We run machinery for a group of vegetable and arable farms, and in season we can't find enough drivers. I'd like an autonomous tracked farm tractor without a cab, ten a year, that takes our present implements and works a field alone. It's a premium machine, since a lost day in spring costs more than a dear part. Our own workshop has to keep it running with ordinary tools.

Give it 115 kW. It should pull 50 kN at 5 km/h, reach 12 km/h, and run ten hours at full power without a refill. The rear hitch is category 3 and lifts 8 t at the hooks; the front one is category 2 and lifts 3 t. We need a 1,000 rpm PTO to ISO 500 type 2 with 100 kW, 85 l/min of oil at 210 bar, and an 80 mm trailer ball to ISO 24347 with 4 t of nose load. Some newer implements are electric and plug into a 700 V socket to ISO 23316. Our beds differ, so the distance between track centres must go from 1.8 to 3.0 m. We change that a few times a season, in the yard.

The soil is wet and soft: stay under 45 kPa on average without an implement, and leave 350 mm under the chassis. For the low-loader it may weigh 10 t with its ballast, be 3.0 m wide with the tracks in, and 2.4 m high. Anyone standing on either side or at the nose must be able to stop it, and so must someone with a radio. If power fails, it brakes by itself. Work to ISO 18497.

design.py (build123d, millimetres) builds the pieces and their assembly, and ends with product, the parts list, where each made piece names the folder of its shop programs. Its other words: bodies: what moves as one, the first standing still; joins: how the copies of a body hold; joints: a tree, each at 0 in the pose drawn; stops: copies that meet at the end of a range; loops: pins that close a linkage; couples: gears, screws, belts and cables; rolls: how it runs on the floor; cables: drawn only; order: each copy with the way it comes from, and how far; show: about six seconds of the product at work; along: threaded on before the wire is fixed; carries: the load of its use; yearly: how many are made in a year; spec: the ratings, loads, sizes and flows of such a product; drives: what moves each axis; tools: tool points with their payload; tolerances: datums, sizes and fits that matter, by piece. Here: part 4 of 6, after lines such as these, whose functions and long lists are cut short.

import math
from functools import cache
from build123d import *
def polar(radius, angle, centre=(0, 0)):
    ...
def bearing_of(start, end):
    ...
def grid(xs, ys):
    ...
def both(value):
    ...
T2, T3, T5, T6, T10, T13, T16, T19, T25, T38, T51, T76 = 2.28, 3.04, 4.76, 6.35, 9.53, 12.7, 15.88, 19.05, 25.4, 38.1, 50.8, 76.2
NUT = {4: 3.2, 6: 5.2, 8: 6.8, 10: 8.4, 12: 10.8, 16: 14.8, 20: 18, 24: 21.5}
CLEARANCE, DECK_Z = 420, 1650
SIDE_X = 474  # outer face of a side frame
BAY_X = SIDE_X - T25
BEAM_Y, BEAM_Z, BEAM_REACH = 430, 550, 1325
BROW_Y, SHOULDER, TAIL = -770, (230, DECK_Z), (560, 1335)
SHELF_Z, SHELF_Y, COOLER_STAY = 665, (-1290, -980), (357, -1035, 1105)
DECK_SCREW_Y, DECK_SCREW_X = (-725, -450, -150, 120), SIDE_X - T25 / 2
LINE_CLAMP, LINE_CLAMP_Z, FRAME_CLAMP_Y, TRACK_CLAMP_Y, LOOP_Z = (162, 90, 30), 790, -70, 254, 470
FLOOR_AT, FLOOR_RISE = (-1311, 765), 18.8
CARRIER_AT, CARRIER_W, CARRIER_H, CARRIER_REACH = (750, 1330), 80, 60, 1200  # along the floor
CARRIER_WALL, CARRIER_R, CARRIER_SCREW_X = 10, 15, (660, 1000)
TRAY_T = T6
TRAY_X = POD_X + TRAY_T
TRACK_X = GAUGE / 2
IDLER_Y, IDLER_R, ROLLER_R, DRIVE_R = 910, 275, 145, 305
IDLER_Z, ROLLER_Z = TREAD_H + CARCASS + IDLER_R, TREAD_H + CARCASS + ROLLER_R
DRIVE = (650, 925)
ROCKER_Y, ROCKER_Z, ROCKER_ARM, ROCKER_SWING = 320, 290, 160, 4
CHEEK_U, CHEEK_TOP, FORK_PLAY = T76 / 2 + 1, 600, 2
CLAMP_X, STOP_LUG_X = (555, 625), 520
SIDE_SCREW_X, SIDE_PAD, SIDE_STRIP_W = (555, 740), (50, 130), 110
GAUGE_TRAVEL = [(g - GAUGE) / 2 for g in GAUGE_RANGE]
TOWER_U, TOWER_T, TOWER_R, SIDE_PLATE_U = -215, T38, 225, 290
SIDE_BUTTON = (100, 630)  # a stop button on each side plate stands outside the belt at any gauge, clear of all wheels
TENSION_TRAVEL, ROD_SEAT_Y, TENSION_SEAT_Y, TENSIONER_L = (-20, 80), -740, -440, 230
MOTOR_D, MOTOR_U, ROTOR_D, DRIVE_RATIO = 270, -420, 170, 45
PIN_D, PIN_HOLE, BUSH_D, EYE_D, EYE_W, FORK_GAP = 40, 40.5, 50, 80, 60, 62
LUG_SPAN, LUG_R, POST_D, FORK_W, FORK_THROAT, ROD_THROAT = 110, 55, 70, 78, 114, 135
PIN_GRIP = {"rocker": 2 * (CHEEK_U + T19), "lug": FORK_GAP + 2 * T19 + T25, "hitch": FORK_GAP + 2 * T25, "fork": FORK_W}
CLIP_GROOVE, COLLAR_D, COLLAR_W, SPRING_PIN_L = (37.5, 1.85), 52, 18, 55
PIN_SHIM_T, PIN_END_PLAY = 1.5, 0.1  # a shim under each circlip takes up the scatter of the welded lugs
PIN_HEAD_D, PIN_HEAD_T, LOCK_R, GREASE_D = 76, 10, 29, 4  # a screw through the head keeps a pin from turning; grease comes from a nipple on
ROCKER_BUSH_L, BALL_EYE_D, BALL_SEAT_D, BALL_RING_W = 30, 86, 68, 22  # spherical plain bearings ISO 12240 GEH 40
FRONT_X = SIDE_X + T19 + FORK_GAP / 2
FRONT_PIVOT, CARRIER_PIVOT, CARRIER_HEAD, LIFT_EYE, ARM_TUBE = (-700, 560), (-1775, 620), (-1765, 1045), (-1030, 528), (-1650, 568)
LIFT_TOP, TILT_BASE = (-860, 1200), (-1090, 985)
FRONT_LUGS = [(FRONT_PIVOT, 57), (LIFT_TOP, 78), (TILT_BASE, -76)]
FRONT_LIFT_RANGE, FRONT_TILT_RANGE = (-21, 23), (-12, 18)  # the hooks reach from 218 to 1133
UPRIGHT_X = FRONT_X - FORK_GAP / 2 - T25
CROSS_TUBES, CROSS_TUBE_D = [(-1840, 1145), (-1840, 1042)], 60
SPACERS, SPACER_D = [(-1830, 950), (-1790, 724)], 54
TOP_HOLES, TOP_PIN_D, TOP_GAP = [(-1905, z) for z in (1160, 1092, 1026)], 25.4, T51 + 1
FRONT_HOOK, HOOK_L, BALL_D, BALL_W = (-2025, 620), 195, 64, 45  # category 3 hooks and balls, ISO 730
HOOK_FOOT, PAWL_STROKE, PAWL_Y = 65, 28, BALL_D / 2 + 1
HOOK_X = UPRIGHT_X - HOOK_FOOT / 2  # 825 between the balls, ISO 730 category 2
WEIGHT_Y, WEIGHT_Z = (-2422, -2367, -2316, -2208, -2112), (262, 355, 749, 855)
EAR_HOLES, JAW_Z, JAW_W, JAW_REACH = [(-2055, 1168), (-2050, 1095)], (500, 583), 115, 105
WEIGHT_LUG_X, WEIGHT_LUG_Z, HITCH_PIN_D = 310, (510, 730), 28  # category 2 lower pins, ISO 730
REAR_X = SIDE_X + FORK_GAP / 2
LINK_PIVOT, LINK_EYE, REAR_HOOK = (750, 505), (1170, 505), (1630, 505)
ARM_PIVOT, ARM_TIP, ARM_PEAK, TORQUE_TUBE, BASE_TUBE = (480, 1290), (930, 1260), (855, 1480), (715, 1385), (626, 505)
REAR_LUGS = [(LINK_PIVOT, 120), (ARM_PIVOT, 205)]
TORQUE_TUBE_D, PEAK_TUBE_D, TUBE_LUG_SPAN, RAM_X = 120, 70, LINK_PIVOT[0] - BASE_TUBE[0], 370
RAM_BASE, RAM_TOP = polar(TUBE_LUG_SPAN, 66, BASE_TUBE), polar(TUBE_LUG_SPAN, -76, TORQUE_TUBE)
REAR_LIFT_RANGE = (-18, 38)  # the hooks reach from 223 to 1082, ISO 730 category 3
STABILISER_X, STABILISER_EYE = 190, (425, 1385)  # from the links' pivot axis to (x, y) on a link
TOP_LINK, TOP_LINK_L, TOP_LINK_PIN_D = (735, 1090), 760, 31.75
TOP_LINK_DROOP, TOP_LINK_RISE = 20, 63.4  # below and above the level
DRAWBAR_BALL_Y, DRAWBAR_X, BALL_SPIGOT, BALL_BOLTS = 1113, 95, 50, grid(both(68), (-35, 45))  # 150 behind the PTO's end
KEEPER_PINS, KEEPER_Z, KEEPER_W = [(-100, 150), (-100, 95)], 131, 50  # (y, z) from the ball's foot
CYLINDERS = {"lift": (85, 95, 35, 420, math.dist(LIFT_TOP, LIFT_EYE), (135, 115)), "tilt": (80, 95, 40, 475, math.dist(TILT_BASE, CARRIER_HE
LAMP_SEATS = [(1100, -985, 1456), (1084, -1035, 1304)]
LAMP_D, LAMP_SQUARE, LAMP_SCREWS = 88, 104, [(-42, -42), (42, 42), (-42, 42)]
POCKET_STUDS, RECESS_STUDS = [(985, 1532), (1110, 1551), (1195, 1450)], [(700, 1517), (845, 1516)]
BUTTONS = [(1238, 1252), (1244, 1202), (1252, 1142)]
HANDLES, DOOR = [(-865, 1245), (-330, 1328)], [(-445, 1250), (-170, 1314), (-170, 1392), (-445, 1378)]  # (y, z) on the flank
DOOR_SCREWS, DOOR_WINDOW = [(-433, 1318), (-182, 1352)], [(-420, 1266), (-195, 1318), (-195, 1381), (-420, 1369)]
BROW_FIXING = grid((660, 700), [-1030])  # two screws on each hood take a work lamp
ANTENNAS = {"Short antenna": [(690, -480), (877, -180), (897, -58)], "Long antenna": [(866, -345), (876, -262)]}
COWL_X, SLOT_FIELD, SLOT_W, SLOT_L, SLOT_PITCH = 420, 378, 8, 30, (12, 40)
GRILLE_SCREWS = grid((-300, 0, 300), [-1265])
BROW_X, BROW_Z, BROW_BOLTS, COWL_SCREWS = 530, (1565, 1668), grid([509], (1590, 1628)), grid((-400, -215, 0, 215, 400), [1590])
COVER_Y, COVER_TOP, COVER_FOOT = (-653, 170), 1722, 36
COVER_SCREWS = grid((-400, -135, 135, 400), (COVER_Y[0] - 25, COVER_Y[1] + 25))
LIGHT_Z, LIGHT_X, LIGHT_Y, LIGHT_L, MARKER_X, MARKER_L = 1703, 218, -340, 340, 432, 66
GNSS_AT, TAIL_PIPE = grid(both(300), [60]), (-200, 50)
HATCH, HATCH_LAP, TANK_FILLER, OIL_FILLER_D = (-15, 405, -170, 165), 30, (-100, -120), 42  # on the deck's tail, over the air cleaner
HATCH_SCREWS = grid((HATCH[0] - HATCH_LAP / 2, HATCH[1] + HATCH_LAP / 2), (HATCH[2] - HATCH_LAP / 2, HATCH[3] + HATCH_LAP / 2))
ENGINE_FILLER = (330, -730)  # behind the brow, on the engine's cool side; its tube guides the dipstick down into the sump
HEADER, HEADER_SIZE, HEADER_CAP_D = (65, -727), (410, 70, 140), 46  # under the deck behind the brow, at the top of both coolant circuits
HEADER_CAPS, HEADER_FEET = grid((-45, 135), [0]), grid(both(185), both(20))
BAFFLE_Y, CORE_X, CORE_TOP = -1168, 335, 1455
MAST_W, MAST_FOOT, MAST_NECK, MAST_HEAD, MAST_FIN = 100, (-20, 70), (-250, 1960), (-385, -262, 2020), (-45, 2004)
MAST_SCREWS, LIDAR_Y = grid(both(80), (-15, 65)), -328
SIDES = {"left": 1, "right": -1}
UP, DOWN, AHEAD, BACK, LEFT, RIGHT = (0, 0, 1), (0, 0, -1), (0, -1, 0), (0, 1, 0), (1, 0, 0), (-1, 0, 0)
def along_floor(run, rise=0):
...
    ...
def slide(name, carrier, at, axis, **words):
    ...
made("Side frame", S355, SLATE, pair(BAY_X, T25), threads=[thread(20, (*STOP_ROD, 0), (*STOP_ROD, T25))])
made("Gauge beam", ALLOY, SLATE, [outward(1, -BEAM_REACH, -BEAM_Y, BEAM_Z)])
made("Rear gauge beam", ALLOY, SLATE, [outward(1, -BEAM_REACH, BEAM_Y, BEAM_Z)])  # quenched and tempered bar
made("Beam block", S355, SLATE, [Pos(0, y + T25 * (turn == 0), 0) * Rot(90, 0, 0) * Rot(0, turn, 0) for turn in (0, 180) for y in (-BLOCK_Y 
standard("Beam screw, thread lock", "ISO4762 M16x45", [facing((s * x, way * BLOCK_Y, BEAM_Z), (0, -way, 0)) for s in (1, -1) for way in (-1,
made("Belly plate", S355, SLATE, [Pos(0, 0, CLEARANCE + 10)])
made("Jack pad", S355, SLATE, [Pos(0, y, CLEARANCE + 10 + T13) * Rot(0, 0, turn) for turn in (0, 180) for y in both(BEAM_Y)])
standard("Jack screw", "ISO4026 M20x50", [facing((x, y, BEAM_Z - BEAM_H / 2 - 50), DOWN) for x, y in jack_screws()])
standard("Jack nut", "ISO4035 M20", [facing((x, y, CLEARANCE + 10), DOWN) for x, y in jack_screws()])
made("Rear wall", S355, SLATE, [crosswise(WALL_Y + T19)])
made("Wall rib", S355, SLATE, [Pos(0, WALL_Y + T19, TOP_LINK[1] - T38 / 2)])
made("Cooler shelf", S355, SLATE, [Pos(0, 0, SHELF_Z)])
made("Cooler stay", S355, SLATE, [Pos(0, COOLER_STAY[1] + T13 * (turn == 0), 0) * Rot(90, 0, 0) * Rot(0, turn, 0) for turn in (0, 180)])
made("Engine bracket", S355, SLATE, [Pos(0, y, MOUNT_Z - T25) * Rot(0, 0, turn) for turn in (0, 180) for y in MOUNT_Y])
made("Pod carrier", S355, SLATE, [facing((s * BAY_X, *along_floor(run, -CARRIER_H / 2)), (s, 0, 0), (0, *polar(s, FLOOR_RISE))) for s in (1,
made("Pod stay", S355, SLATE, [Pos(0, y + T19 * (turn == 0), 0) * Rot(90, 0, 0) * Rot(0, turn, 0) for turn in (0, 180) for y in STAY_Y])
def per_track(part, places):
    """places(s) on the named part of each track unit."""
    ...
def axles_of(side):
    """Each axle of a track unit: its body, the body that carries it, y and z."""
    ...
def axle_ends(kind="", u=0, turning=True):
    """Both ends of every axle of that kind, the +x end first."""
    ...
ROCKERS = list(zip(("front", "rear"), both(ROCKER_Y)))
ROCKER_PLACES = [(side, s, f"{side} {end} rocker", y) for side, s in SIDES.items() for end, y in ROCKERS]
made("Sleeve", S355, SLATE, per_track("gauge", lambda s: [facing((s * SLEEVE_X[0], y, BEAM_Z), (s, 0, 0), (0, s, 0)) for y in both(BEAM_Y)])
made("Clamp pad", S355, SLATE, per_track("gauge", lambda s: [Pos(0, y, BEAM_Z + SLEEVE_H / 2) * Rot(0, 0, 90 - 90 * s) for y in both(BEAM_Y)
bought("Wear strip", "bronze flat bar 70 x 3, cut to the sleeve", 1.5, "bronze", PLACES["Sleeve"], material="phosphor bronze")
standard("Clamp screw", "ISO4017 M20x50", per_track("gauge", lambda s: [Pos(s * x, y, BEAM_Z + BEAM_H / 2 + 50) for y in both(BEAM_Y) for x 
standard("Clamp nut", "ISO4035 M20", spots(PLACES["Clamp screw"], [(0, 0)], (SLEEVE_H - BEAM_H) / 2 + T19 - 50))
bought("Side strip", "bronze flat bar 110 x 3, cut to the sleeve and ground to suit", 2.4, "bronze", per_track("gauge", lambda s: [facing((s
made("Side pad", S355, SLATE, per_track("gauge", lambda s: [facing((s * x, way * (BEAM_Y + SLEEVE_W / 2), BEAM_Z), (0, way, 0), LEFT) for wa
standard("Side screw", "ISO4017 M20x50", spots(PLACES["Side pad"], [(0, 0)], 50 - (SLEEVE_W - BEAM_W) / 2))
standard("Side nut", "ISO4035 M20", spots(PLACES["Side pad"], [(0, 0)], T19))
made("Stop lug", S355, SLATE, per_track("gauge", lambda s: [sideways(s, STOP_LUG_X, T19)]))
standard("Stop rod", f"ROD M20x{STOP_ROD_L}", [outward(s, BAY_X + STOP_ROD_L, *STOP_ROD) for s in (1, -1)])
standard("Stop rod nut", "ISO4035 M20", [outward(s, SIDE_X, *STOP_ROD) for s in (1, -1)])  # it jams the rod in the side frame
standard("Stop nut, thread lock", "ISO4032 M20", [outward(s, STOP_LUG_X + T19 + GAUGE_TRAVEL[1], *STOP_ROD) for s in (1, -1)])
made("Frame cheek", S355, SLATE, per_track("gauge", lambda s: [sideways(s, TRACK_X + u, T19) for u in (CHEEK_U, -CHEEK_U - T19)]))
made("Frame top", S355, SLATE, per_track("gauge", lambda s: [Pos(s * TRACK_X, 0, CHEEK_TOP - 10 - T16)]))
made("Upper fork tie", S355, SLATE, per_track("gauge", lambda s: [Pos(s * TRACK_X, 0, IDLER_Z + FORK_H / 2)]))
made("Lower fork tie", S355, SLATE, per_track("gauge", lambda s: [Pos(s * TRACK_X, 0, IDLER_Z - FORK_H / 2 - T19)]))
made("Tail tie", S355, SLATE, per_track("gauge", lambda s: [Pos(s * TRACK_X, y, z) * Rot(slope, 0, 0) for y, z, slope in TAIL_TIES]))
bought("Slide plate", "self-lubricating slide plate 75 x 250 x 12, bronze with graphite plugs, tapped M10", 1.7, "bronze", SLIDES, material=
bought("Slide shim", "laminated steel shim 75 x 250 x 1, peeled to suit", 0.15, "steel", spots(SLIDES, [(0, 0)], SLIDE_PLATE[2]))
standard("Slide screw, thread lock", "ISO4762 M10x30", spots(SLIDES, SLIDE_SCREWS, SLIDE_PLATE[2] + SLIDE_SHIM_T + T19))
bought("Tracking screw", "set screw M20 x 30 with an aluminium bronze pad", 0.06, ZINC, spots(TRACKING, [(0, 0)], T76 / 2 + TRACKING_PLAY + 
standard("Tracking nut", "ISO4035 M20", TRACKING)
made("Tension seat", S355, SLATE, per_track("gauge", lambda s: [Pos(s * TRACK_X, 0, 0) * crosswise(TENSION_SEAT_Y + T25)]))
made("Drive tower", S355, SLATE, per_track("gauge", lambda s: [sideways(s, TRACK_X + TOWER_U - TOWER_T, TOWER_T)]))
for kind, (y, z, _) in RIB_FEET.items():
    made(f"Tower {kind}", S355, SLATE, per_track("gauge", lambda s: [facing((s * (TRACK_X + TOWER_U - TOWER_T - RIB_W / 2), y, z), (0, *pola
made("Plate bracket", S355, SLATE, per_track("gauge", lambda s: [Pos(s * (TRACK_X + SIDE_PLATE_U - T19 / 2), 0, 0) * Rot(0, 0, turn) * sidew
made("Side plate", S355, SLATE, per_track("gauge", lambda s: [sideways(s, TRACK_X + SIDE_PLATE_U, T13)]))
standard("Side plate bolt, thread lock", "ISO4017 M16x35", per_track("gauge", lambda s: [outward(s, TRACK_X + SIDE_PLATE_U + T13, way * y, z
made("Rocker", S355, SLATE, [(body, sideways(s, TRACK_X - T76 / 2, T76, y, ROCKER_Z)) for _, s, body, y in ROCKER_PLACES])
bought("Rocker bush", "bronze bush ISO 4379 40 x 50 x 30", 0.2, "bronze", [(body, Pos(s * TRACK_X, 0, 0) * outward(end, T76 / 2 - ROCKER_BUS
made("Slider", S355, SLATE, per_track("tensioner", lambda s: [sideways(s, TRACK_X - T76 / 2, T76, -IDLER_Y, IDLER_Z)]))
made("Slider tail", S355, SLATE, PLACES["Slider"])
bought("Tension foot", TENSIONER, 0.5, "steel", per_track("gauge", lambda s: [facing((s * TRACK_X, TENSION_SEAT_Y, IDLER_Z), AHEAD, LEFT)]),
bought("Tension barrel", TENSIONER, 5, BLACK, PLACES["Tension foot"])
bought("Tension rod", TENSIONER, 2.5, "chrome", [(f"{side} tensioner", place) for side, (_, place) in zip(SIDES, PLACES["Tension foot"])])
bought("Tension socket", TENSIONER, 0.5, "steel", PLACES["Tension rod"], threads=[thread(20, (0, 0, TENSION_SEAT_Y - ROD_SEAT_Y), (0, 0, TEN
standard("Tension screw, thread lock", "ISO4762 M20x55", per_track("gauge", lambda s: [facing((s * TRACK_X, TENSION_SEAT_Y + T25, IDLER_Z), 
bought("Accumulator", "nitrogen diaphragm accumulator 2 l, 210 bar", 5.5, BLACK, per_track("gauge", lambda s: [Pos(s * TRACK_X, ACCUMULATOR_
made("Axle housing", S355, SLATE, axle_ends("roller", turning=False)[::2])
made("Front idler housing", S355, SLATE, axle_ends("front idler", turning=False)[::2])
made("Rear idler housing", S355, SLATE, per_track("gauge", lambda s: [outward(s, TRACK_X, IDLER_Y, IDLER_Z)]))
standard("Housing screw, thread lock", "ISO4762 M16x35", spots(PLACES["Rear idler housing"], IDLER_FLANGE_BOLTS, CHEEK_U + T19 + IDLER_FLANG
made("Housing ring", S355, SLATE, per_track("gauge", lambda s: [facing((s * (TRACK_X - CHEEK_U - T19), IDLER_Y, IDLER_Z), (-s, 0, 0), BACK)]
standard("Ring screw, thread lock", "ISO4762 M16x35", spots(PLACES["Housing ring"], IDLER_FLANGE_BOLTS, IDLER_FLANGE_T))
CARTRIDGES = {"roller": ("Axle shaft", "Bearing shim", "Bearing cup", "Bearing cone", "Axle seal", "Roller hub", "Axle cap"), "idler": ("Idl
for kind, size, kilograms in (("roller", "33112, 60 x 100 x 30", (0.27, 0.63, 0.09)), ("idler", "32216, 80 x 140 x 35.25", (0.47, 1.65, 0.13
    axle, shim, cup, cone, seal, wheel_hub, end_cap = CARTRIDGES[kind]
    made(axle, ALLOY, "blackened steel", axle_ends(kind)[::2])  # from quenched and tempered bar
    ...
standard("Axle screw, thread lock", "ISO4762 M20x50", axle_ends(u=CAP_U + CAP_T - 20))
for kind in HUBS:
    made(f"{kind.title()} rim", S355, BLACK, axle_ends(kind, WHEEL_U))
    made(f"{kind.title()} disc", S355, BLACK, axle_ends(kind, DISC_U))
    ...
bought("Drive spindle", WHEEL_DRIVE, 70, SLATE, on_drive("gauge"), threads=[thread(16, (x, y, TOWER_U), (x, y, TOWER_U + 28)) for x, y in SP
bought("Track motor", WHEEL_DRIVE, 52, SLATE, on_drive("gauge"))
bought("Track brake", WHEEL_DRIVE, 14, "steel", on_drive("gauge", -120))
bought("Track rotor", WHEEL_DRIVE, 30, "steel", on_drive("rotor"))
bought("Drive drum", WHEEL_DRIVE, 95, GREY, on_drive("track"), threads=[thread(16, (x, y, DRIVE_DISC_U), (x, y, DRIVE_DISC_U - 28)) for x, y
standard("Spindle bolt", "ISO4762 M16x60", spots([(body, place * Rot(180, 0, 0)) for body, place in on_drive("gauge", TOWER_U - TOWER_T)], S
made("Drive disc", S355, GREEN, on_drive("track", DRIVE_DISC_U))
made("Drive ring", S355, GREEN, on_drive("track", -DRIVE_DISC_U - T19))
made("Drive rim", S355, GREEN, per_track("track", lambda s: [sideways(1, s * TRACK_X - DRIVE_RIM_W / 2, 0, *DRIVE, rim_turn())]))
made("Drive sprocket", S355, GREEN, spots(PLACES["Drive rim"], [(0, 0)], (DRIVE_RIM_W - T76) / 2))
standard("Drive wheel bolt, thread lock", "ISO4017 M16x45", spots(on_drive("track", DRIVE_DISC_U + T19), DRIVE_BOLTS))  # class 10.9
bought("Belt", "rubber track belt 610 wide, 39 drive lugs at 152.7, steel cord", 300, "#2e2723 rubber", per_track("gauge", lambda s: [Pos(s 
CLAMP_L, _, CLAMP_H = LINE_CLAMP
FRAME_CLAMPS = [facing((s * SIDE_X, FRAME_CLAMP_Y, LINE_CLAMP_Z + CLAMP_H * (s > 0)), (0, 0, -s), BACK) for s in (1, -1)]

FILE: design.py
TRACK_CLAMPS = per_track("gauge", lambda s: [facing((s * (TRACK_X + TOWER_U - TOWER_T - CLAMP_L), TRACK_CLAMP_Y, LINE_CLAMP_Z + CLAMP_H * (s < 0)), (0, 0, s), (s, 0, 0))])
bought("Line clamp", "seven-line clamp DIN 3015, rubber-lined, on a weld plate", 1.2, BLACK, FRAME_CLAMPS + TRACK_CLAMPS, material=S235)
join("weld", "Line clamp", each("Side frame") + each("Drive tower"))
join("glue", "Sleeve", "Wear strip", "Side strip")

join("weld", "Sleeve", "Clamp pad", "Side pad", "Drive tower", "Plate bracket")
join("weld", each("Sleeve")[::2], "Stop lug", "Tower chord")
join("weld", each("Sleeve")[1::2], "Tower strut", each("Tail tie")[::2])
join("weld", "Drive tower", "Tower chord", "Tower strut")
join("weld", "Frame cheek", "Frame top", "Upper fork tie", "Lower fork tie", each("Tail tie")[::2], each("Tail tie")[1::2], "Tension seat", each("Sleeve")[::2], each("Sleeve")[1::2])
join("weld", "Slider", "Front idler housing", "Slider tail")
join("press", "Rocker", "Rocker bush")
join("press", "Axle housing", "Bearing cup", "Axle seal")
join("press", [each(f"{end} idler housing")[k] for k in (0, 1) for end in ("Front", "Rear")], "Idler cup", "Idler seal")
join("weld", "Drive rim", "Drive sprocket", "Drive disc", "Drive ring")
for _, _, body, _ in ROCKER_PLACES:
    join("weld", each("Rocker", body), each("Axle housing", body))

for k, (side, s) in enumerate(SIDES.items()):
    frame, x = f"{side} gauge", s * TRACK_X
    slide(frame, "chassis", (x, -BEAM_Y, BEAM_Z), (s, 0, 0), range=GAUGE_TRAVEL, holds_by=[share("Clamp screw", k)[0], "Gauge beam-1"])
    STOPS += [{"joint": frame, "at": GAUGE_TRAVEL[0], "between": [share("Sleeve", k)[0], each("Side frame")[k]]}, {"joint": frame, "at": GAUGE_TRAVEL[1], "between": [each("Stop lug")[k], each("Stop nut, thread lock")[k]]}]
    slide(f"{side} tensioner", frame, (x, -IDLER_Y, IDLER_Z), AHEAD, range=list(TENSION_TRAVEL))  # the whole stroke; a taut belt ends it sooner
    STOPS += [{"joint": f"{side} tensioner", "at": TENSION_TRAVEL[0], "between": [each("Front idler housing")[k], share("Frame cheek", k)[0]]}, {"joint": f"{side} tensioner", "at": TENSION_TRAVEL[1], "between": [each("Tension rod")[k], each("Tension barrel")[k]]}]
    DRIVES.append({"joint": f"{side} tensioner", "by": [each("Tension barrel")[k], each("Tension rod")[k]], "rated": 50000, "peak": 65000, "speed": 10, "brake": True})
    for end, y in ROCKERS:
        rocker = f"{side} {end} rocker"
        hinge(rocker, frame, (x, y, ROCKER_Z), range=list(both(ROCKER_SWING)), holds_by="load")
        STOPS += [{"joint": rocker, "at": at, "between": [housing, share("Frame cheek", k)[0]]} for at, housing in zip(both(ROCKER_SWING), each("Axle housing", rocker))]
    hinge(f"{side} track", frame, (x, *DRIVE))
    hinge(f"{side} rotor", frame, (x, *DRIVE))
    COUPLES.append({"follows": f"{side} rotor", "drive": f"{side} track", "ratio": -DRIVE_RATIO, "between": [each("Track rotor")[k], each("Drive drum")[k]], "unit": True})
    DRIVES.append({"joint": f"{side} track", "by": [each("Track motor")[k], each("Track rotor")[k]], "rated": 10000, "peak": 16000, "speed": 672, "brake": True})  # the torque falls above 315 degrees a second, at a steady 55 kW
    for body, carrier, y, z in axles_of(side):
        hinge(body, carrier, (x, y, z))
        COUPLES.append({"follows": body, "drive": f"{side} track", "between": [each("Idler tyre" if "idler" in body else "Roller tyre", body)[0], each("Drive rim")[k]], "belt": each("Belt")[k]})


def cartridge(body):
    return [each(name, body) for name in CARTRIDGES["idler" if "idler" in body else "roller"]]


def bearing_steps(body):
    """Shaft, shims, bearings and seals of an axle."""
    kind = "idler" if "idler" in body else "roller"
    steps, k = put(LEFT, cartridge(body)[0], travel=500), [turning for turning, _ in axle_ends(kind)].index(body)
    for end, way in enumerate((LEFT, RIGHT)):
        shim, cup, cone, seal = ([each(name)[k + end]] for name in CARTRIDGES[kind][1:5])
        steps += put(way, shim, cup + cone, seal, travel=250)
    return steps


def hub_steps(body, *ends):
    """Hub, cap, screw and cover at the +x end (0) or the -x end (1) of an axle."""
    lots = *cartridge(body)[5:], each("Axle screw, thread lock", body), each("Idler hub cover" if "idler" in body else "Roller hub cover", body)
    return [step for end in ends for step in put((LEFT, RIGHT)[end], *([lot[end]] for lot in lots), travel=250)]


def track_steps(k, side, s):
    """One track unit, built aside and slid onto the gauge beams."""
    out, inward, mine, steps = (s, 0, 0), (-s, 0, 0), lambda name: share(name, k), []
    front, rear, *rollers = (body for body, *_ in axles_of(side))
    outer, inner = k, 1 - k
    steps += group(f"{side} slider", put(UP, mine("Slider")) + put(LEFT, mine("Front idler housing")) + put(BACK, mine("Slider tail")) + bearing_steps(front) + hub_steps(front, 0, 1) + put(BACK, [mine(f"Tension {part}")[0] for part in ("foot", "barrel", "rod", "socket")]))
    for i, (end, _) in enumerate(ROCKERS):
        rocker = f"{side} {end} rocker"
        axles = [step for body in rollers[2 * i:2 * i + 2] for step in bearing_steps(body) + hub_steps(body, inner)]
        steps += group(rocker, put(UP, each("Rocker", rocker)) + put(LEFT, each("Axle housing", rocker)) + axially(each("Rocker bush", rocker), travel=40) + axles)
    wheels = [[], []]
    for kind in ("Roller", "Idler"):
        for n, (rim, web, rubber) in enumerate(zip(*(mine(f"{kind} {part}") for part in ("rim", "disc", "tyre")))):
            steps += group(f"{rim} wheel", put(UP, [rim]) + axially([web], travel=250) + [{"put": [rubber], "in_place": "poured"}])
            wheels[n % 2] += [{**step, "put": [f"@{rim} wheel"]} for step in axially([rim], travel=250)]
        for end, step in enumerate(axially(mine(f"{kind} bolt, thread lock"), travel=200)):
            wheels[end].append(step)
    # The belt is laid round the loose drive wheel, and the two go on from the side before the outer wheels: it needs no slack for that
    wheel = put(UP, mine("Drive rim")) + put(out, mine("Drive sprocket"), mine("Drive disc")) + put(inward, mine("Drive ring"))
    steps += group(f"{side} drive wheel and belt", wheel + [{"put": mine("Belt"), "in_place": "wound"}])
    unit = put(UP, mine("Frame cheek")[1:]) + put(out, *map(mine, ("Frame top", "Upper fork tie", "Lower fork tie", "Tail tie", "Tension seat")), mine("Frame cheek")[:1], mine("Sleeve"), travel=900) + put(inward, mine("Drive tower"))
    unit += put(UP, mine("Clamp pad"), mine("Plate bracket")) + put(inward, mine("Tower chord"), mine("Tower strut"), each("Line clamp", f"{side} gauge")) + put(UP, mine("Stop lug")) + axially(mine("Side pad"), travel=30) + put(out, mine("Wear strip"), mine("Side strip"), travel=900)
    unit += put(out, mine("Rear idler housing"), mine("Housing screw, thread lock"), travel=200) + put(inward, mine("Housing ring"), mine("Ring screw, thread lock"), travel=200) + bearing_steps(rear) + hub_steps(rear, 0, 1)
    unit += put(AHEAD, mine("Slide shim"), mine("Slide plate")) + axially(mine("Slide screw, thread lock"), travel=40)
    unit += put(AHEAD, f"@{side} slider", travel=700) + put(BACK, mine("Tension screw, thread lock"), travel=80) + axially(mine("Tracking screw"), travel=35) + axially(mine("Tracking nut"), travel=15) + put(UP, mine("Accumulator"))
    for (end, _), pin in zip(ROCKERS, mine("Rocker pin")):
        unit += put(DOWN, f"@{side} {end} rocker") + pin_steps(pin)
    unit += put(out, sum((mine(n) for n in ("Drive spindle", "Track motor", "Track brake", "Track rotor", "Drive drum")), []), travel=800) + put(inward, mine("Spindle bolt"), travel=250)
    unit += wheels[inner] + put(out, f"@{side} drive wheel and belt", mine("Drive wheel bolt, thread lock"), travel=800)
    unit += [step for body in rollers for step in hub_steps(body, outer)] + wheels[outer]
    steps += group(f"{side} side plate", put(UP, mine("Side plate")) + axially(each("Stop button", f"{side} gauge"), travel=60) + axially(each("Button nut", f"{side} gauge"), travel=60))
    unit += put(out, f"@{side} side plate", mine("Side plate bolt, thread lock"))
    nut_step = [{"put": mine("Stop nut, thread lock"), "path": [[s * 35, 0, 0], [0, 0, 200], [s * 400, 0, 0]]}]
    ways = [[[0, 0, 55], [s * (CLAMP_X[0] - x), 0, 0], [0, -BEAM_Y - y, 0], [0, 0, 1500]] for y, x in grid(both(BEAM_Y), CLAMP_X)]  # down between pod and frame
    side_ways = [[[0, 62 * way, 0], [0, 0, -120], [s * (600 - x), 0, 0], [0, 0, -130], [0, 3000 * way, 0]] for way, x in grid((-1, 1), SIDE_SCREW_X)]  # between belt and frame, and under the tower
    clamping = []
    for screw, jam, way in list(zip(mine("Clamp screw") + mine("Side screw"), mine("Clamp nut") + mine("Side nut"), ways + side_ways))[::-1]:
        clamping += group(f"{screw} with nut", put(UP, [screw]) + axially([jam], -1, 50)) + [{"put": [f"@{screw} with nut"], "path": [move for move in way if any(move)]}]
    return steps + group(f"{side} track unit", unit) + put(out, mine("Stop rod"), mine("Stop rod nut"), f"@{side} track unit", travel=1000) + nut_step + clamping


# Hitches
def sided(body, place):
    """place(s) on both sides, on the body of that name; {} in the name stands for the side."""
    return [(body.format(side), p) for side, s in SIDES.items() for p in place(s)]


def aimed(s, x, start, end, roll=1):
    """For a cylinder or rod from one pin (y, z) toward another."""
    return facing((s * x, *start), (0, end[0] - start[0], end[1] - start[1]), (roll, 0, 0))


FRONT_OUT, CARRIER_OUT, REAR_OUT, RAM_OUT = FRONT_X + FORK_GAP / 2 + T19, FRONT_X + FORK_GAP / 2 + T25, REAR_X + FORK_GAP / 2 + T25, RAM_X + FORK_GAP / 2 + T25

STABILISER_OUT, ROD_HALF = STABILISER_X + FORK_GAP / 2 + T25, PIN_GRIP["hitch"] / 2


def headed(s, x, at, turn, head=1):
    """For a pin whose head bears at x on side s, from outside (1) or inside (-1), with its lock screw toward turn."""
    return outward(s * head, head * x, *at) * Rot(0, 0, s * head * turn)


def upright_pin(s):
    start, end = stabiliser_axis()
    return facing((s * end[0], end[1], REAR_HOOK[1] + FORK_W / 2), UP, (s * (start[0] - end[0]), start[1] - end[1], 0))


# The lift cylinders' top pins are drawn inward, away from the pods
PINS = {"rocker": [(f"{side} gauge", headed(s, TRACK_X + CHEEK_U + T19, (y, ROCKER_Z), 90)) for side, s, _, y in ROCKER_PLACES],
        "lug": sided("chassis", lambda s: [headed(s, x, at, turn, head) for (at, turn), (x, head) in zip(FRONT_LUGS, ((FRONT_OUT, 1), (BAY_X, -1), (FRONT_OUT, 1)))]),
        "hitch": [*sided("chassis", lambda s: [headed(s, REAR_OUT, *lug) for lug in REAR_LUGS]),
                  *sided("chassis", lambda s: [headed(s, 2 * RAM_X - RAM_OUT, RAM_BASE, bearing_of(RAM_BASE, BASE_TUBE), -1)]),
                  *sided("rear lift", lambda s: [headed(s, 2 * RAM_X - RAM_OUT, RAM_TOP, bearing_of(RAM_TOP, TORQUE_TUBE), -1)]),
                  *sided("{} lift rod", lambda s: [headed(s, REAR_X + ROD_HALF, at, bearing_of(at, to)) for at, to in ((ARM_TIP, LINK_EYE), (LINK_EYE, ARM_TIP))]),
                  *sided("chassis", lambda s: [headed(s, STABILISER_OUT, LINK_PIVOT, 180)])],
        "fork": sided("{} lift ram", lambda s: [headed(s, FRONT_X + FORK_W / 2, LIFT_EYE, bearing_of(LIFT_EYE, LIFT_TOP))]) + sided("{} lower link", lambda s: [upright_pin(s)])}
for kind, places in PINS.items():
    made(f"{kind.title()} pin", ALLOY, "steel", places)
bought("Pin shim", "shim ring DIN 988 40 x 50 x 1.5, chosen to suit", 0.008, "steel", [place for kind, places in PINS.items() for place in spots(places, [(0, 0)], -PIN_GRIP[kind] - PIN_SHIM_T)])
bought("Circlip", "circlip DIN 471 40 x 1.75", 0.006, "blackened steel", spots(PLACES["Pin shim"], [(0, 0)], -PIN_END_PLAY - 1.8), flexible=True, material="spring steel")
PIN_HEADS = [place for places in PINS.values() for place in spots(places, [(0, 0)], PIN_HEAD_T)]
standard("Pin screw, thread lock", "ISO7380 M8x20", spots(PIN_HEADS, [(LOCK_R, 0)]))
COLLARS = sided("front tilt", lambda s: [outward(s, CARRIER_OUT, *at) * Rot(0, 0, 90 * s) for at in (CARRIER_PIVOT, CARRIER_HEAD)])
made("Carrier pin", ALLOY, "steel", spots(COLLARS, [(0, 0)], -PIN_GRIP["hitch"]))
# The tilt cylinders' base pins face the pods: they are plugged, and greased from above through the cylinders' eyes
BASE_PINS = [len(PINS["rocker"]) + k for k in (2, 5)]
EYE_NIPPLES = dict(zip(BASE_PINS, sided("{} tilt barrel", lambda s: [aimed(s, FRONT_X, TILT_BASE, CARRIER_HEAD) * facing((0, EYE_D / 2, 0), BACK)])))
standard("Pin plug, thread lock", "ISO4026 M8x8", [PIN_HEADS[k] for k in BASE_PINS])
NIPPLES = [EYE_NIPPLES.get(k, head) for k, head in enumerate(PIN_HEADS)] + [(body, place * Rot(180, 0, 0)) for body, place in PLACES["Carrier pin"]]
bought("Grease nipple", "grease nipple DIN 71412 A M8", 0.006, ZINC, NIPPLES, threads=[thread(8, (0, 0, 0), (0, 0, -5.5), True)])
KEEPERS = dict(zip((copy for kind in PINS for copy in each(f"{kind.title()} pin")), zip(*map(each, ("Pin shim", "Circlip", "Pin screw, thread lock", "Grease nipple")))))
join("snap", "Circlip", list(KEEPERS))
made("Pin collar", S355, SLATE, COLLARS + on("front tilt", [facing((WEIGHT_LUG_X, *FRONT_HOOK), RIGHT, UP)]))  # the last one holds the weight's pin
bought("Spring pin", f"spring pin ISO 8752 8 x {SPRING_PIN_L}", 0.013, ZINC, [(body, place * facing((-SPRING_PIN_L / 2, 0, COLLAR_W - 9), LEFT)) for body, place in PLACES["Pin collar"]])
join("press", "Spring pin", each("Carrier pin") + ["Weight pin-1"], "Pin collar")
EYES = sided("front lift", lambda s: [outward(s, FRONT_X - EYE_W / 2, *at) for at in (FRONT_PIVOT, CARRIER_PIVOT)]) + sided("rear lift", lambda s: [outward(s, REAR_X - EYE_W / 2, *ARM_PIVOT)])
made("Pivot eye", S355, SLATE, EYES)
bought("Pivot bush", "bronze bush ISO 4379 40 x 50 x 60, with grease grooves", 0.4, "bronze", EYES, material="phosphor bronze")
join("press", "Pivot eye", "Pivot bush")
BALL_EYES = [*sided("front lift", lambda s: [outward(s, FRONT_X - T38 / 2, *LIFT_EYE)]), *sided("rear lift", lambda s: [outward(s, REAR_X - T38 / 2, *ARM_TIP)]),
             *sided("{} lower link", lambda s: [outward(s, REAR_X - T38 / 2, *at) for at in (LINK_PIVOT, LINK_EYE)])]
made("Ball eye", S355, SLATE, BALL_EYES)
bought("Ram ball joint", "spherical plain bearing GEH 40 ES-2RS, 40 x 68 x 40", 0.6, "steel", spots(BALL_EYES[:2], [(0, 0)], T38 / 2))
bought("Link ball joint", "spherical plain bearing GEH 40 ES-2RS, 40 x 68 x 40, with two 10 mm spacer rings", 0.7, "steel", spots(BALL_EYES[2:], [(0, 0)], T38 / 2))
join("press", "Ball eye", each("Ram ball joint") + each("Link ball joint"))
bought("Bore circlip", "circlip DIN 472 68 x 2.5", 0.016, "blackened steel", spots(BALL_EYES, [(0, 0)], (T38 + BALL_RING_W) / 2 + 0.05), flexible=True, material="spring steel")
join("snap", "Bore circlip", "Ball eye")
made("Pivot lug", S355, SLATE, [sideways(s, x, T19, *at, turn) for s in (1, -1) for at, turn in FRONT_LUGS for x in (SIDE_X, FRONT_OUT - T19)])
made("Rear lug", S355, SLATE, [sideways(s, REAR_OUT - T25, T25, *at, turn) for s in (1, -1) for at, turn in REAR_LUGS])
made("Lug post", S355, SLATE, [outward(s, out - 120, *polar(LUG_SPAN, turn, at)) for lugs, out in ((FRONT_LUGS, FRONT_OUT), (REAR_LUGS, BAY_X + 120)) for s in (1, -1) for at, turn in lugs])
join("weld", each("Lug post")[:6], "Side frame", "Pivot lug")
join("weld", each("Lug post")[6:], "Side frame", "Rear lug")
join("weld", each("Pivot lug")[::2], "Side frame")

# Front hitch
made("Front arm", S355, SLATE, on("front lift", pair(FRONT_X - T38 / 2, T38)))
made("Arm tube", S355, SLATE, on("front lift", [outward(1, -FRONT_X - T38 / 2, *ARM_TUBE)]))
made("Inner upright", S355, SLATE, on("front tilt", pair(UPRIGHT_X, T25)))
made("Outer upright", S355, SLATE, on("front tilt", pair(CARRIER_OUT - T25, T25)))
made("Upright spacer", S355, SLATE, sided("front tilt", lambda s: [outward(s, UPRIGHT_X, *at) for at in SPACERS]))
made("Head plate", S355, SLATE, on("front tilt", pair(UPRIGHT_X - T25, T25)))
made("Cross tube", S355, SLATE, on("front tilt", [outward(1, -UPRIGHT_X, *at) for at in CROSS_TUBES]))
made("Top bracket", S355, SLATE, on("front tilt", pair(TOP_GAP / 2, T19)))
HOOKS = sided("front tilt", lambda s: [facing((s * HOOK_X, *FRONT_HOOK), LEFT, BACK)]) + sided("{} lower link", lambda s: [facing((s * REAR_X, *REAR_HOOK), RIGHT, AHEAD)])
QUICK_HOOK, PAWLS = "weld-on quick hook ISO 730 category 3, with spring-loaded pawl", [f"{side} {end} pawl" for end in ("front", "rear") for side in SIDES]
bought("Hook", QUICK_HOOK, 9.7, SLATE, HOOKS, material=S355)
bought("Hook pawl", QUICK_HOOK, 0.7, ZINC, [(pawl, place) for pawl, (_, place) in zip(PAWLS, HOOKS)])
bought("Hook ball", "lower link ball ISO 730 category 3/2, 64 x 28.4 x 45", 0.7, ZINC, HOOKS[:2])
made("Top strap", S355, "#7a5646 paint", on("front tilt", [sideways(1, -TOP_GAP / 2, T51)]))
bought("Strap shim", "shim ring DIN 988 26 x 37 x 1", 0.004, "steel", on("front tilt", [outward(1, T51 - TOP_GAP / 2, *at) for at in (EAR_HOLES[0], TOP_HOLES[0])]))
PIN_THREAD = [thread(24, (0, 0, 1 - TOP_GAP - 2 * T19), (0, 0, -TOP_GAP - 2 * T19 - 28), True)]
bought("Top pin", "top link pin ISO 730 category 2, 25.4 x 90, threaded M24", 0.55, ZINC, on("front tilt", [outward(1, TOP_GAP / 2 + T19, *at) for at in (EAR_HOLES[0], TOP_HOLES[0])]), threads=PIN_THREAD)
join("weld", "Front arm", "Arm tube", each("Pivot eye", "front lift"), each("Ball eye", "front lift"))
join("weld", "Outer upright", each("Pin collar")[:4])
join("weld", "Upright spacer", "Inner upright", "Outer upright")
join("weld", "Inner upright", "Head plate", each("Hook", "front tilt"))
for bar in each("Cross tube"):
    join("weld", [bar], "Head plate", "Top bracket")

# Front weight
made("Weight shell", S235, GREY, on("front tilt", HERE))
made("Weight end", S235, GREY, on("front tilt", HERE))
made("Right weight end", S235, GREY, on("front tilt", HERE))
made("Weight back", S235, GREY, on("front tilt", [crosswise(WEIGHT_Y[4] + T10)]))
bought("Weight filling", "heavy concrete with steel punchings, 4.4 kg/l", 630, "grey concrete", on("front tilt", HERE))
made("Weight ear", S355, GREY, on("front tilt", pair(TOP_GAP / 2, T19)))
made("Weight lug", S355, GREY, on("front tilt", pair(WEIGHT_LUG_X, T25)))
made("Weight pin", ALLOY, "blackened steel", on("front tilt", [outward(1, 0, *FRONT_HOOK)]))
made("Towing jaw", S355, GREY, on("front tilt", [Pos(0, WEIGHT_Y[0] - T3, z) for z in JAW_Z]))
join("weld", "Weight shell", "Weight end", "Right weight end", "Weight back", "Weight lug", "Towing jaw")
join("weld", "Weight back", "Weight end", "Right weight end", "Weight ear", "Weight lug", "Towing jaw")
join("weld", ["Weight lug-1"], each("Pin collar")[4:])

# Rear hitch
made("Lower link", S355, SLATE, sided("{} lower link", lambda s: [sideways(s, REAR_X - T38 / 2, T38)]))
made("Lift arm", S355, SLATE, on("rear lift", pair(REAR_X - T38 / 2, T38)))
made("Torque tube", S355, SLATE, on("rear lift", [outward(1, -REAR_X - T38 / 2, *TORQUE_TUBE)]))
made("Peak tube", S355, SLATE, on("rear lift", [outward(1, -REAR_X - T38 / 2, *ARM_PEAK)]))
made("Base tube", S355, SLATE, [outward(1, -SIDE_X, *BASE_TUBE)])
TUBE_LUGS = [("chassis", BASE_TUBE, RAM_BASE, RAM_X), ("rear lift", TORQUE_TUBE, RAM_TOP, RAM_X), ("chassis", BASE_TUBE, LINK_PIVOT, STABILISER_X)]
made("Tube lug", S355, SLATE, [(body, sideways(s, x + u, T25, *at, bearing_of(at, to))) for body, at, to, x in TUBE_LUGS for s in (1, -1) for u in (-FORK_GAP / 2 - T25, FORK_GAP / 2)])
made("Stabiliser lug", S355, SLATE, sided("{} lower link", lambda s: [Pos(0, 0, REAR_HOOK[1] - s * T38 / 2) * Rot(0, 90 - 90 * s, 0)]))


def lock_threads(at, width):
    return [thread(8, (s * width / 2, 0, at), (s * (width / 2 - 18), 0, at)) for s in (1, -1)]


def stabiliser_place(s):
    start, end = stabiliser_axis()
    return facing((s * start[0], start[1], REAR_HOOK[1]), (s * (end[0] - start[0]), end[1] - start[1], 0), (0, 0, s))


# The links hang in ball joints, and their stabilisers set each hook up to 125 to either side (on gauges from 2000)
# Stabilisers, lift rods and top link are turned to length and locked; each is drawn as one piece
bought("Stabiliser", "turnbuckle side stabiliser category 3, M36, ball end and fork", 9, SLATE, sided("{} lower link", lambda s: [stabiliser_place(s)]), threads=lock_threads(math.dist(*stabiliser_axis()) - LOCK_R, FORK_W))
bought("Lift rod", "adjustable lift rod category 3, forked ends", 20, SLATE, sided("{} lift rod", lambda s: [aimed(s, REAR_X, ARM_TIP, LINK_EYE)]),
       threads=lock_threads(LOCK_R, 2 * ROD_HALF) + lock_threads(math.dist(ARM_TIP, LINK_EYE) - LOCK_R, 2 * ROD_HALF))
made("Link bracket", S355, SLATE, pair(TOP_GAP / 2, T19))
made("Link rest", S355, SLATE, [Pos(0, *TOP_LINK) * Rot(-TOP_LINK_DROOP, 0, 0) * Pos(0, 50, -20 - T19)])
bought("Top link", "top link ISO 730 category 3, turnbuckle 760 to 1050", 14, SLATE, on("top link", [facing((0, *TOP_LINK), (0, *polar(1, -TOP_LINK_DROOP)), LEFT)]))
bought("Top link pin", "top link pin ISO 730 category 3, 31.75 x 90, threaded M24", 0.85, ZINC, [outward(1, TOP_GAP / 2 + T19, *TOP_LINK)], threads=PIN_THREAD)
standard("Top pin nut", "ISO4032 M24", spots(PLACES["Top pin"] + PLACES["Top link pin"], [(0, 0)], -TOP_GAP - 2 * T19 - NUT[24]))
bought("Linch pin", "linch pin DIN 11023 11 x 44, spring clip", 0.05, ZINC, sided("front tilt", lambda s: [facing((s * (HOOK_X + BALL_W / 2 + 5.6), *FRONT_HOOK), UP, (s, 0, 0))]))
made("Drawbar cheek", S355, SLATE, pair(DRAWBAR_X, T19))
made("Drawbar", S355, SLATE, [Pos(0, 0, CLEARANCE + 5)])
BALL_COUPLING, BALL_FOOT = "ball coupling 80 ISO 24347 on a flange, 4000 kg, with keeper and its pins", Pos(0, DRAWBAR_BALL_Y, CLEARANCE + 5 + T25)
bought("Drawbar ball", BALL_COUPLING, 12, SLATE, [BALL_FOOT])
bought("Ball keeper", BALL_COUPLING, 3, SLATE, [BALL_FOOT])
bought("Keeper pin", BALL_COUPLING, 0.4, ZINC, [BALL_FOOT * outward(1, 0, *at) for at in KEEPER_PINS])
standard("Ball bolt, thread lock", "ISO4017 M20x45", spots([BALL_FOOT], BALL_BOLTS, 22))  # class 10.9
join("clamp", "Linch pin", "Weight pin")
join("weld", "Lower link", each("Ball eye")[4:], "Stabiliser lug", each("Hook")[2:])
join("weld", "Lift arm", each("Pivot eye", "rear lift"), each("Ball eye", "rear lift"), "Torque tube", "Peak tube")
join("weld", "Tube lug", each("Base tube") + each("Torque tube") + each("Base tube"))
join("weld", "Base tube", "Side frame", "Drawbar cheek")
join("weld", "Drawbar cheek", "Drawbar", "Rear wall")
join("weld", "Link bracket", "Rear wall", "Wall rib", "Link rest")

hinge("front lift", "chassis", (0, *FRONT_PIVOT), RIGHT, range=list(FRONT_LIFT_RANGE))
hinge("front tilt", "front lift", (0, *CARRIER_PIVOT), RIGHT, range=list(FRONT_TILT_RANGE))  # with the arms high, the cylinders' stroke ends the backward tilt sooner
hinge("rear lift", "chassis", (0, *ARM_PIVOT), range=list(REAR_LIFT_RANGE))
hinge("top link", "chassis", (0, *TOP_LINK), range=[0, TOP_LINK_DROOP + TOP_LINK_RISE], holds_by="hand")
STOPS += [{"joint": "top link", "at": 0, "between": ["Top link-1", "Link rest-1"]}, {"joint": "top link", "at": TOP_LINK_DROOP + TOP_LINK_RISE, "between": ["Top link-1", "Peak tube-1"]}]
for pawl, (carrier, place), *unit in zip(PAWLS, HOOKS, each("Hook pawl"), each("Hook")):
    slide(pawl, carrier, (place * Pos(50, PAWL_Y + 16)).position, Plane(place).x_dir, range=[0, PAWL_STROKE], holds_by=unit)
    STOPS += [{"joint": pawl, "at": at, "between": unit} for at in (0, PAWL_STROKE)]

for kind, x, start, end, moved, roll, looks, kilograms in (("lift", FRONT_X, LIFT_TOP, LIFT_EYE, "front lift", -1, (BLACK, "blackened steel"), (14, 8)),
                                                           ("tilt", FRONT_X, TILT_BASE, CARRIER_HEAD, "front tilt", 1, ("#b9b8b4 paint", "chrome"), (15, 7)),
                                                           ("rear", RAM_X, RAM_BASE, RAM_TOP, "rear lift", 1, (BLACK, "chrome"), (25, 11))):
    bore, _, rod, _, _, stroke = CYLINDERS[kind]
    what = f"hydraulic cylinder {bore}/{rod} x {sum(stroke)}, 210 bar, with bushed eyes, load-holding valve and stroke encoder"
    for part, look, mass in zip(("barrel", "ram"), looks, kilograms):
        threads = {("lift", "ram"): lock_threads(math.dist(start, end) - LOCK_R, FORK_W), ("tilt", "barrel"): [thread(8, (0, EYE_D / 2, 0), (0, EYE_D / 2 - 8, 0))]}
        words = {"threads": threads[kind, part]} if (kind, part) in threads else {}
        bought(f"{kind.title()} {part}", what, mass, look, sided(f"{{}} {kind} {part}", lambda s: [aimed(s, x, start, end, roll)]), **words)
    for side, s in SIDES.items():
        hinge(f"{side} {kind} barrel", "chassis", (s * x, *start))
        slide(f"{side} {kind} ram", f"{side} {kind} barrel", (s * x, *start), (0, *polar(1, bearing_of(start, end))))
        LOOPS.append({"between": [f"{side} {kind} ram", moved], "at": [s * x, *end], "axis": list(LEFT)})
for side, s in SIDES.items():
    hinge(f"{side} lower link", "chassis", (s * REAR_X, *LINK_PIVOT))
    hinge(f"{side} lift rod", "rear lift", (s * REAR_X, *ARM_TIP))
    LOOPS.append({"between": [f"{side} lift rod", f"{side} lower link"], "at": [s * REAR_X, *LINK_EYE], "axis": list(LEFT)})
DRIVES += [{"joint": "front lift", "by": ["Lift barrel-1", "Lift ram-1"], "rated": 52900, "peak": 52900, "speed": 11, "brake": True},
           {"joint": "front tilt", "by": ["Tilt barrel-1", "Tilt ram-1"], "rated": 57000, "peak": 57000, "speed": 8, "brake": True},
           {"joint": "rear lift", "by": ["Rear barrel-1", "Rear ram-1"], "rated": 87500, "peak": 87500, "speed": 16, "brake": True}]


def pin_steps(*pins, reach=None):
    """Pin, shim, circlip, lock screw and nipple. Where the pin ends inside the chassis, the hand comes in along reach."""
    steps = []
    for pin in pins:
        shim, clip = (axially([keeper], -1, 10)[0] for keeper in KEEPERS[pin][:2])
        steps += [*axially([pin], travel=140), {"put": shim["put"], "path": [[10 * v for v in shim["from"]], reach]} if reach else shim, clip]
        steps += [step for part in KEEPERS[pin][2:] for step in axially([part], travel=22)]
    return steps


def cylinder_steps(kind, way):
    return put(way, *([barrel, ram] for barrel, ram in zip(each(f"{kind} barrel"), each(f"{kind} ram"))), travel=900)


def hitch_steps():
    eyes, bushes, lug, hitch, fork, carrier = (each(name) for name in ("Pivot eye", "Pivot bush", "Lug pin", "Hitch pin", "Fork pin", "Carrier pin"))
    hooks = [list(unit) for unit in zip(each("Hook"), each("Hook pawl"))]
    rings, balls, clips = each("Ball eye"), each("Ram ball joint") + each("Link ball joint"), each("Bore circlip")
    steps = group("front arms", put(UP, "Arm tube") + put_sides("Front arm") + axially(eyes[:4] + rings[:2]) + axially(bushes[:4] + balls[:2]) + axially(clips[:2], travel=25))
    steps += group("carrier", put(UP, "Cross tube") + put_sides("Top bracket", "Head plate", "Inner upright", "Upright spacer", "Outer upright", travel=600) + put_sides_of(each("Pin collar")[:4]) + put(AHEAD, *hooks[:2]))
    steps += group("weight", put(UP, "Weight shell") + put(LEFT, "Weight end") + put(RIGHT, "Right weight end") + put(AHEAD, "Towing jaw") + put(BACK, "Weight lug", "Weight back", "Weight ear") + [{"put": each("Weight filling"), "in_place": "poured"}]
                   + put(BACK, each("Pin collar")[4:]) + put(LEFT, "Weight pin", travel=1000) + put(UP, each("Spring pin")[4:], travel=75) + put_sides("Hook ball") + put(UP, "Linch pin", travel=60))
    steps += group("lift frame", put(UP, "Torque tube") + put(LEFT, each("Tube lug")[4:6]) + put(RIGHT, each("Tube lug")[6:8]) + put_sides("Lift arm") + put(LEFT, "Peak tube", travel=1100)
                   + axially(eyes[4:] + rings[2:4]) + axially(bushes[4:] + balls[2:4]) + axially(clips[2:4], travel=25) + put(DOWN, "Lift rod") + pin_steps(*hitch[8:12:2]))
    for k, side in enumerate(SIDES):
        steps += group(f"{side} lower link", put(UP, share("Lower link", k)) + put(BACK, hooks[2 + k]) + put(UP, share("Stabiliser lug", k)) + axially(rings[4 + 2 * k:6 + 2 * k]) + axially(balls[4 + 2 * k:6 + 2 * k]) + axially(clips[4 + 2 * k:6 + 2 * k], travel=25)
                       + put(AHEAD, share("Stabiliser", k), travel=200) + pin_steps(fork[2 + k]))
    steps += put((0, -1, -1), "@front arms", travel=900) + pin_steps(*lug[::3], reach=[0, -600, 0]) + pin_steps(*fork[:2]) + put((0, -1, 1), "@carrier") + axially(carrier[::2], travel=160)
    steps += cylinder_steps("Tilt", (0, -1, 2)) + pin_steps(*lug[2::3]) + axially("Pin plug, thread lock", travel=15) + axially(carrier[1::2], travel=160) + put(UP, each("Spring pin")[:4], travel=75) + axially(each("Grease nipple")[len(KEEPERS):], travel=15)
    steps += put(BACK, "@left lower link", "@right lower link") + put((0, 1, 1), "@lift frame") + pin_steps(*hitch[:4], *hitch[9:12:2]) + cylinder_steps("Rear", BACK) + pin_steps(*hitch[4:8])
    steps += pin_steps(*hitch[12:])
    steps += put((0, 2, 1), "Top link", travel=200) + put(UP, each("Drawbar ball") + each("Ball keeper") + each("Keeper pin"), "Ball bolt, thread lock", travel=100)
    steps += [{**step, "aside": {pawl: [0, PAWL_STROKE, 0] for _, pawl in hooks[:2]}} for step in put(UP, "@weight", travel=700)] + put(UP, "Top strap", "Strap shim", travel=100)
    return steps + put(LEFT, "Top pin", "Top link pin", travel=130) + [{"put": each("Top pin nut")[:2], "path": [[-40, 0, 0], [0, 0, 1000]]}] + put(RIGHT, each("Top pin nut")[2:], travel=40)


# Pods
def framed(plane, at=None, lift=0, s=1):
    """A place on a facet of the left pod, or its image on the right one."""
    image = lambda v: Vector(s * v.X, v.Y, v.Z)
    return facing(image((Vector(at) if at else plane.origin) + plane.z_dir * lift), image(plane.z_dir), image(plane.x_dir) * s)


def on_both(plane, points, lift):
    return [framed(plane, at, lift, s) for s in (1, -1) for at in points]


def under(plane, points, depth):
    return flipped(on_both(plane, points, -depth))


NOSE, CHEEK, FLANK, ROOF = facet("band", 0), facet("band", 1), facet("band", 2), facet("roof", 1)
FLOOR = Plane((0, *along_floor(0, TRAY_T)), LEFT, (0, *polar(1, FLOOR_RISE + 90)))
for side in ("Left", "Right"):
    for part, finish in (("band", WHITE), ("skirt", TAUPE), ("roof", WHITE), ("shoulder", WHITE)):
        made(f"{side} pod {part}", DC01, finish, HERE)
    made(f"{side} pod tray", S235, "#8d8b86 paint", HERE)
    made(f"{side} lamp bezel", DC01, "#59595e paint", HERE)
    made(f"{side} nose recess", "PA12", "#505055 plastic", HERE)
    made(f"{side} lamp pocket", "PA12", "#38383c plastic", HERE)
    made(f"{side} service door", DC01, WHITE, [framed(FLANK, None, T2, SIDES[side.lower()])])
    join("weld", f"{side} pod band", f"{side} pod skirt", f"{side} pod roof", f"{side} pod shoulder")
    join("weld", f"{side} pod roof", f"{side} pod shoulder")
    join("glue", f"{side} pod band", f"{side} lamp bezel")  # foam tape
standard("Tray screw, thread lock", "ISO7380 M10x20", on_both(FLOOR, on_floor(grid(CARRIER_SCREW_X, CARRIER_AT), TRAY_T), 0))
standard("Stay screw, thread lock", "ISO7380 M10x25", [outward(s, TRAY_X, y, z) for s in (1, -1) for _, y, z in stay_screws()])
standard("Hood screw, thread lock", "ISO7380 M6x10", on_both(ROOF, roof_screws(), T2) + on_both(facet("skirt", 2), sill_screws(), T2))
for name, plane, points in (("Pocket", CHEEK, on_band(1, POCKET_STUDS)), ("Recess", NOSE, on_band(0, RECESS_STUDS))):
    standard(f"{name} stud", "STUD M4x16", under(plane, points, -T2))
    standard(f"{name} nut", "ISO10511 M4", under(plane, points, 6))
LAMPS = [facing((s * x, y + 9, z), AHEAD, LEFT if s > 0 else DOWN) for s in (1, -1) for x, y, z in LAMP_SEATS]  # a quarter turn brings a right lamp's three holes onto those of the mirrored pocket
bought("Headlamp", "LED headlamp 90 mm, 24 V 20 W", 0.6, "chrome", LAMPS)
standard("Lamp screw", "TAPPING 3.5x13", flipped(spots(LAMPS, LAMP_SCREWS, -4)))
BUTTON_THREAD = [thread(22, (0, 0, 0), (0, 0, -45), True, 1)]
SIDE_STOPS = per_track("gauge", lambda s: [outward(s, TRACK_X + SIDE_PLATE_U, *SIDE_BUTTON)])
bought("Push button", "push button 22 mm, IP67, 24 V", 0.05, "#e8c81e plastic", [framed(CHEEK, at, T2) for at in on_band(1, BUTTONS[:2])], threads=BUTTON_THREAD)
bought("Stop button", "emergency stop button 22 mm, two break contacts, IP67", 0.09, "#d8231e plastic", [framed(CHEEK, on_band(1, BUTTONS)[2], T2), *spots(SIDE_STOPS, [(0, 0)], T13)], threads=BUTTON_THREAD)
bought("Button nut", "ring nut M22 x 1", 0.01, "black plastic", under(CHEEK, on_band(1, BUTTONS), 0)[:3] + [(body, place * Rot(180, 0, 0)) for body, place in SIDE_STOPS], threads=[thread(22, (0, 0, 0), (0, 0, 6), pitch=1)])
bought("Hood handle", "recessed handle 165 x 118", 0.2, "black plastic", on_both(FLANK, on_band(2, HANDLES[:1]), T2))
bought("Door handle", "recessed handle 112 x 62", 0.1, "black plastic", on_both(FLANK, on_band(2, HANDLES[1:]), 2 * T2))
standard("Handle screw, thread lock", "ISO7380 M5x16", [framed(FLANK, at, T2 * (1 + k // 2) + 12, s) for s in (1, -1) for k, at in enumerate(handle_screws())])
standard("Door screw, thread lock", "ISO7380 M5x8", on_both(FLANK, on_band(2, DOOR_SCREWS), 2 * T2))
standard("Band nut", "CLINCH M5", under(FLANK, handle_screws()[:2] + on_band(2, DOOR_SCREWS), 0))
standard("Door nut", "CLINCH M5", under(FLANK, handle_screws()[2:], -T2))
made("Service flap", DC01, WHITE, [framed(CHEEK, None, T2, -1)])
standard("Flap screw, thread lock", "ISO7380 M5x8", on_both(CHEEK, flap_screws(), 2 * T2)[2:])
standard("Flap nut", "CLINCH M5", under(CHEEK, flap_screws(), 0)[2:])
standard("Roof screw, thread lock", "ISO7380 M5x8", on_both(facet("roof", 0), on_roof(BROW_FIXING, 0), T2))
standard("Roof nut", "CLINCH M5", under(facet("roof", 0), on_roof(BROW_FIXING, 0), 0))
join("press", ["Left pod roof-1", "Right pod roof-1"], "Roof nut")
join("press", ["Left pod band-1", "Right pod band-1"], "Pocket stud", "Recess stud", "Band nut")
join("press", ["Left service door-1", "Right service door-1"], "Door nut")
join("press", "Right pod band", "Flap nut")
for name, points in ANTENNAS.items():
    bought(name, f"{name.lower()} for 4G and radio, M12 through-mount", 0.08, "black plastic", [framed(ROOF, at, T2) for at in on_roof(points)], threads=[thread(12, (0, 0, 0), (0, 0, -14), True)])
standard("Antenna nut", "ISO4032 M12", under(ROOF, on_roof(sum(ANTENNAS.values(), [])), 0)[:5])

# Nose, deck, top cover and mast
made("Grille", DC01, "#7d8086 paint", HERE)
made("Cowl side", DC01, DARK, pair(COWL_X, T3))
made("Cowl wing", DC01, DARK, pair(COWL_X - T3, T3))
made("Cowl top", DC01, "#7d8086 paint", HERE)
made("Cooler baffle", DC01, DARK, [crosswise(BAFFLE_Y)])
standard("Grille screw, thread lock", "ISO4017 M8x16", [facing((x, y, SHELF_Z - T2), DOWN) for x, y in GRILLE_SCREWS])
made("Brow beam", S235, SLATE, [crosswise(BROW_Y)])
standard("Brow bolt, thread lock", "ISO4017 M12x25", spots([crosswise(BROW_Y - T6)], [(s * x, z) for s in (1, -1) for x, z in BROW_BOLTS]))
standard("Cowl screw, thread lock", "ISO7380 M6x10", spots([crosswise(BROW_Y - T6 - T2)], COWL_SCREWS))
made("Deck", DC01, SLATE, HERE)
standard("Deck screw, thread lock", "ISO7380 M8x16", spots(HERE, grid(both(DECK_SCREW_X), DECK_SCREW_Y), DECK_Z + T3))
DECK_TAIL = deck_tail().location
OIL_FILLERS = [Pos(*ENGINE_FILLER, DECK_Z), DECK_TAIL * Pos(*TANK_FILLER)]
made("Tail hatch", DC01, SLATE, [DECK_TAIL * Pos(0, 0, T3)])
bought("Wing screw", "wing screw DIN 316 M6 x 12", 0.012, ZINC, spots([DECK_TAIL], HATCH_SCREWS, 2 * T3), threads=[thread(6, (0, 0, 0), (0, 0, -12), True)])
standard("Hatch nut", "CLINCH M6", flipped(spots([DECK_TAIL], HATCH_SCREWS)))
bought("Oil filler", "remote oil filler with cap and dipstick, bulkhead M42 x 1.5", 0.15, "black plastic", spots(OIL_FILLERS, [(0, 0)], T3), threads=[thread(OIL_FILLER_D, (0, 0, 0), (0, 0, -20), True, 1.5)])
bought("Filler nut", "ring nut M42 x 1.5", 0.02, "black plastic", flipped(OIL_FILLERS), threads=[thread(OIL_FILLER_D, (0, 0, 0), (0, 0, 8), pitch=1.5)])
bought("Header tank", "coolant expansion tank, chambers of 2.4 l (engine) and 1 l (electronics), with pressure caps and M6 inserts", 1.1, "white plastic", [Pos(*HEADER, DECK_Z)], threads=[thread(6, (x, y, 0), (x, y, -12)) for x, y in HEADER_FEET])

standard("Header screw, thread lock", "ISO7380 M6x12", spots(PLACES["Header tank"], HEADER_FEET, T3))
made("Top cover", DC01, SLATE, HERE)
made("Cover end", DC01, SLATE, pair(SIDE_X - T2, T2))
standard("Cover screw, thread lock", "ISO7380 M6x10", spots(HERE, COVER_SCREWS, DECK_Z + T3 + T2))
standard("Cover nut", "CLINCH M6", flipped(spots(HERE, COVER_SCREWS, DECK_Z)))
COVER_FRONT = crosswise(COVER_Y[0] - T2)
LIGHTS = spots([COVER_FRONT], grid(both(LIGHT_X), [LIGHT_Z])) + [outward(s, SIDE_X, LIGHT_Y, LIGHT_Z) for s in (1, -1)]
bought("Light bar", "LED status light bar, red, yellow and green, 24 V 6 W", 0.15, "#f03c14 plastic", LIGHTS)
bought("Marker lamp", "LED marker lamp, amber, 24 V 1 W", 0.04, "#f07814 plastic", [COVER_FRONT * Pos(MARKER_X, LIGHT_Z)])
standard("Light screw, thread lock", "ISO7380 M4x10", spots(LIGHTS, grid(both(LIGHT_L / 2 - 8), [0]), 5) + spots([COVER_FRONT * Pos(MARKER_X, LIGHT_Z)], grid(both(MARKER_L / 2 - 8), [0]), 5))
standard("Light nut", "CLINCH M4", flipped(spots([place for _, place in PLACES["Light screw, thread lock"]], [(0, 0)], -5 - T2)))
CAMERAS = [facing((0, y + way * T2, LIGHT_Z - 3), (0, way, 0)) for y, way in zip(COVER_Y, (-1, 1))]
bought("Camera", "Ethernet camera, M12 through-mount, 24 V 3 W", 0.08, "black plastic", CAMERAS, threads=[thread(12, (0, 0, 0), (0, 0, -16), True)])
standard("Camera nut", "ISO4032 M12", spots(CAMERAS, [(0, 0)], -T2 - NUT[12]))
bought("GNSS antenna", "RTK GNSS antenna, M16 through-mount", 0.7, "white plastic", spots(HERE, GNSS_AT, COVER_TOP + T2), threads=[thread(16, (0, 0, 0), (0, 0, -20), True)])
standard("GNSS nut", "ISO4032 M16", spots(HERE, GNSS_AT, COVER_TOP - NUT[16]))
made("Mast foot", S235, BLACK, [Pos(0, 0, COVER_TOP + T2)])
made("Mast side", S235, BLACK, pair(MAST_W / 2, T5))
made("Mast web", S235, BLACK, [Pos(0, MAST_FOOT[0], mast_foot()) * Rot(bearing_of((MAST_FOOT[0], mast_foot()), MAST_NECK), 0, 0) * Pos(0, 0, -T5)])
made("Mast fin", S235, BLACK, [Pos(0, MAST_FOOT[1], mast_foot()) * Rot(bearing_of((MAST_FOOT[1], mast_foot()), MAST_FIN), 0, 0)])
made("Mast head", S235, BLACK, [Pos(0, 0, MAST_HEAD[2])])
made("Mast bridge", S235, SLATE, [Pos(0, 0, COVER_TOP - T10)])
standard("Mast bolt, thread lock", "ISO4017 M8x20", spots(HERE, MAST_SCREWS, mast_foot()))
bought("Lidar", "lidar, 16 lines, 360 degrees, 24 V 8 W", 0.83, "#2f86c8 plastic", [Pos(0, LIDAR_Y, MAST_HEAD[2] + T6)], threads=[thread(6, (0, 0, 0), (0, 0, 10))])
standard("Lidar screw, thread lock", "ISO4762 M6x14", [facing((0, LIDAR_Y, MAST_HEAD[2]), DOWN)])
join("weld", "Cowl side", "Grille", "Cowl top", "Cowl wing", "Cooler baffle")
join("weld", "Cowl top", "Grille", "Cowl wing")
join("weld", "Top cover", "Cover end")
join("weld", "Mast bridge", "Top cover", "Cover end")
join("press", "Deck", "Cover nut", "Hatch nut")
join("press", "Light nut", ["Top cover-1"] * 2 + each("Cover end") + ["Top cover-1"])
join("weld", "Mast side", "Mast foot", "Mast web", "Mast fin", "Mast head")
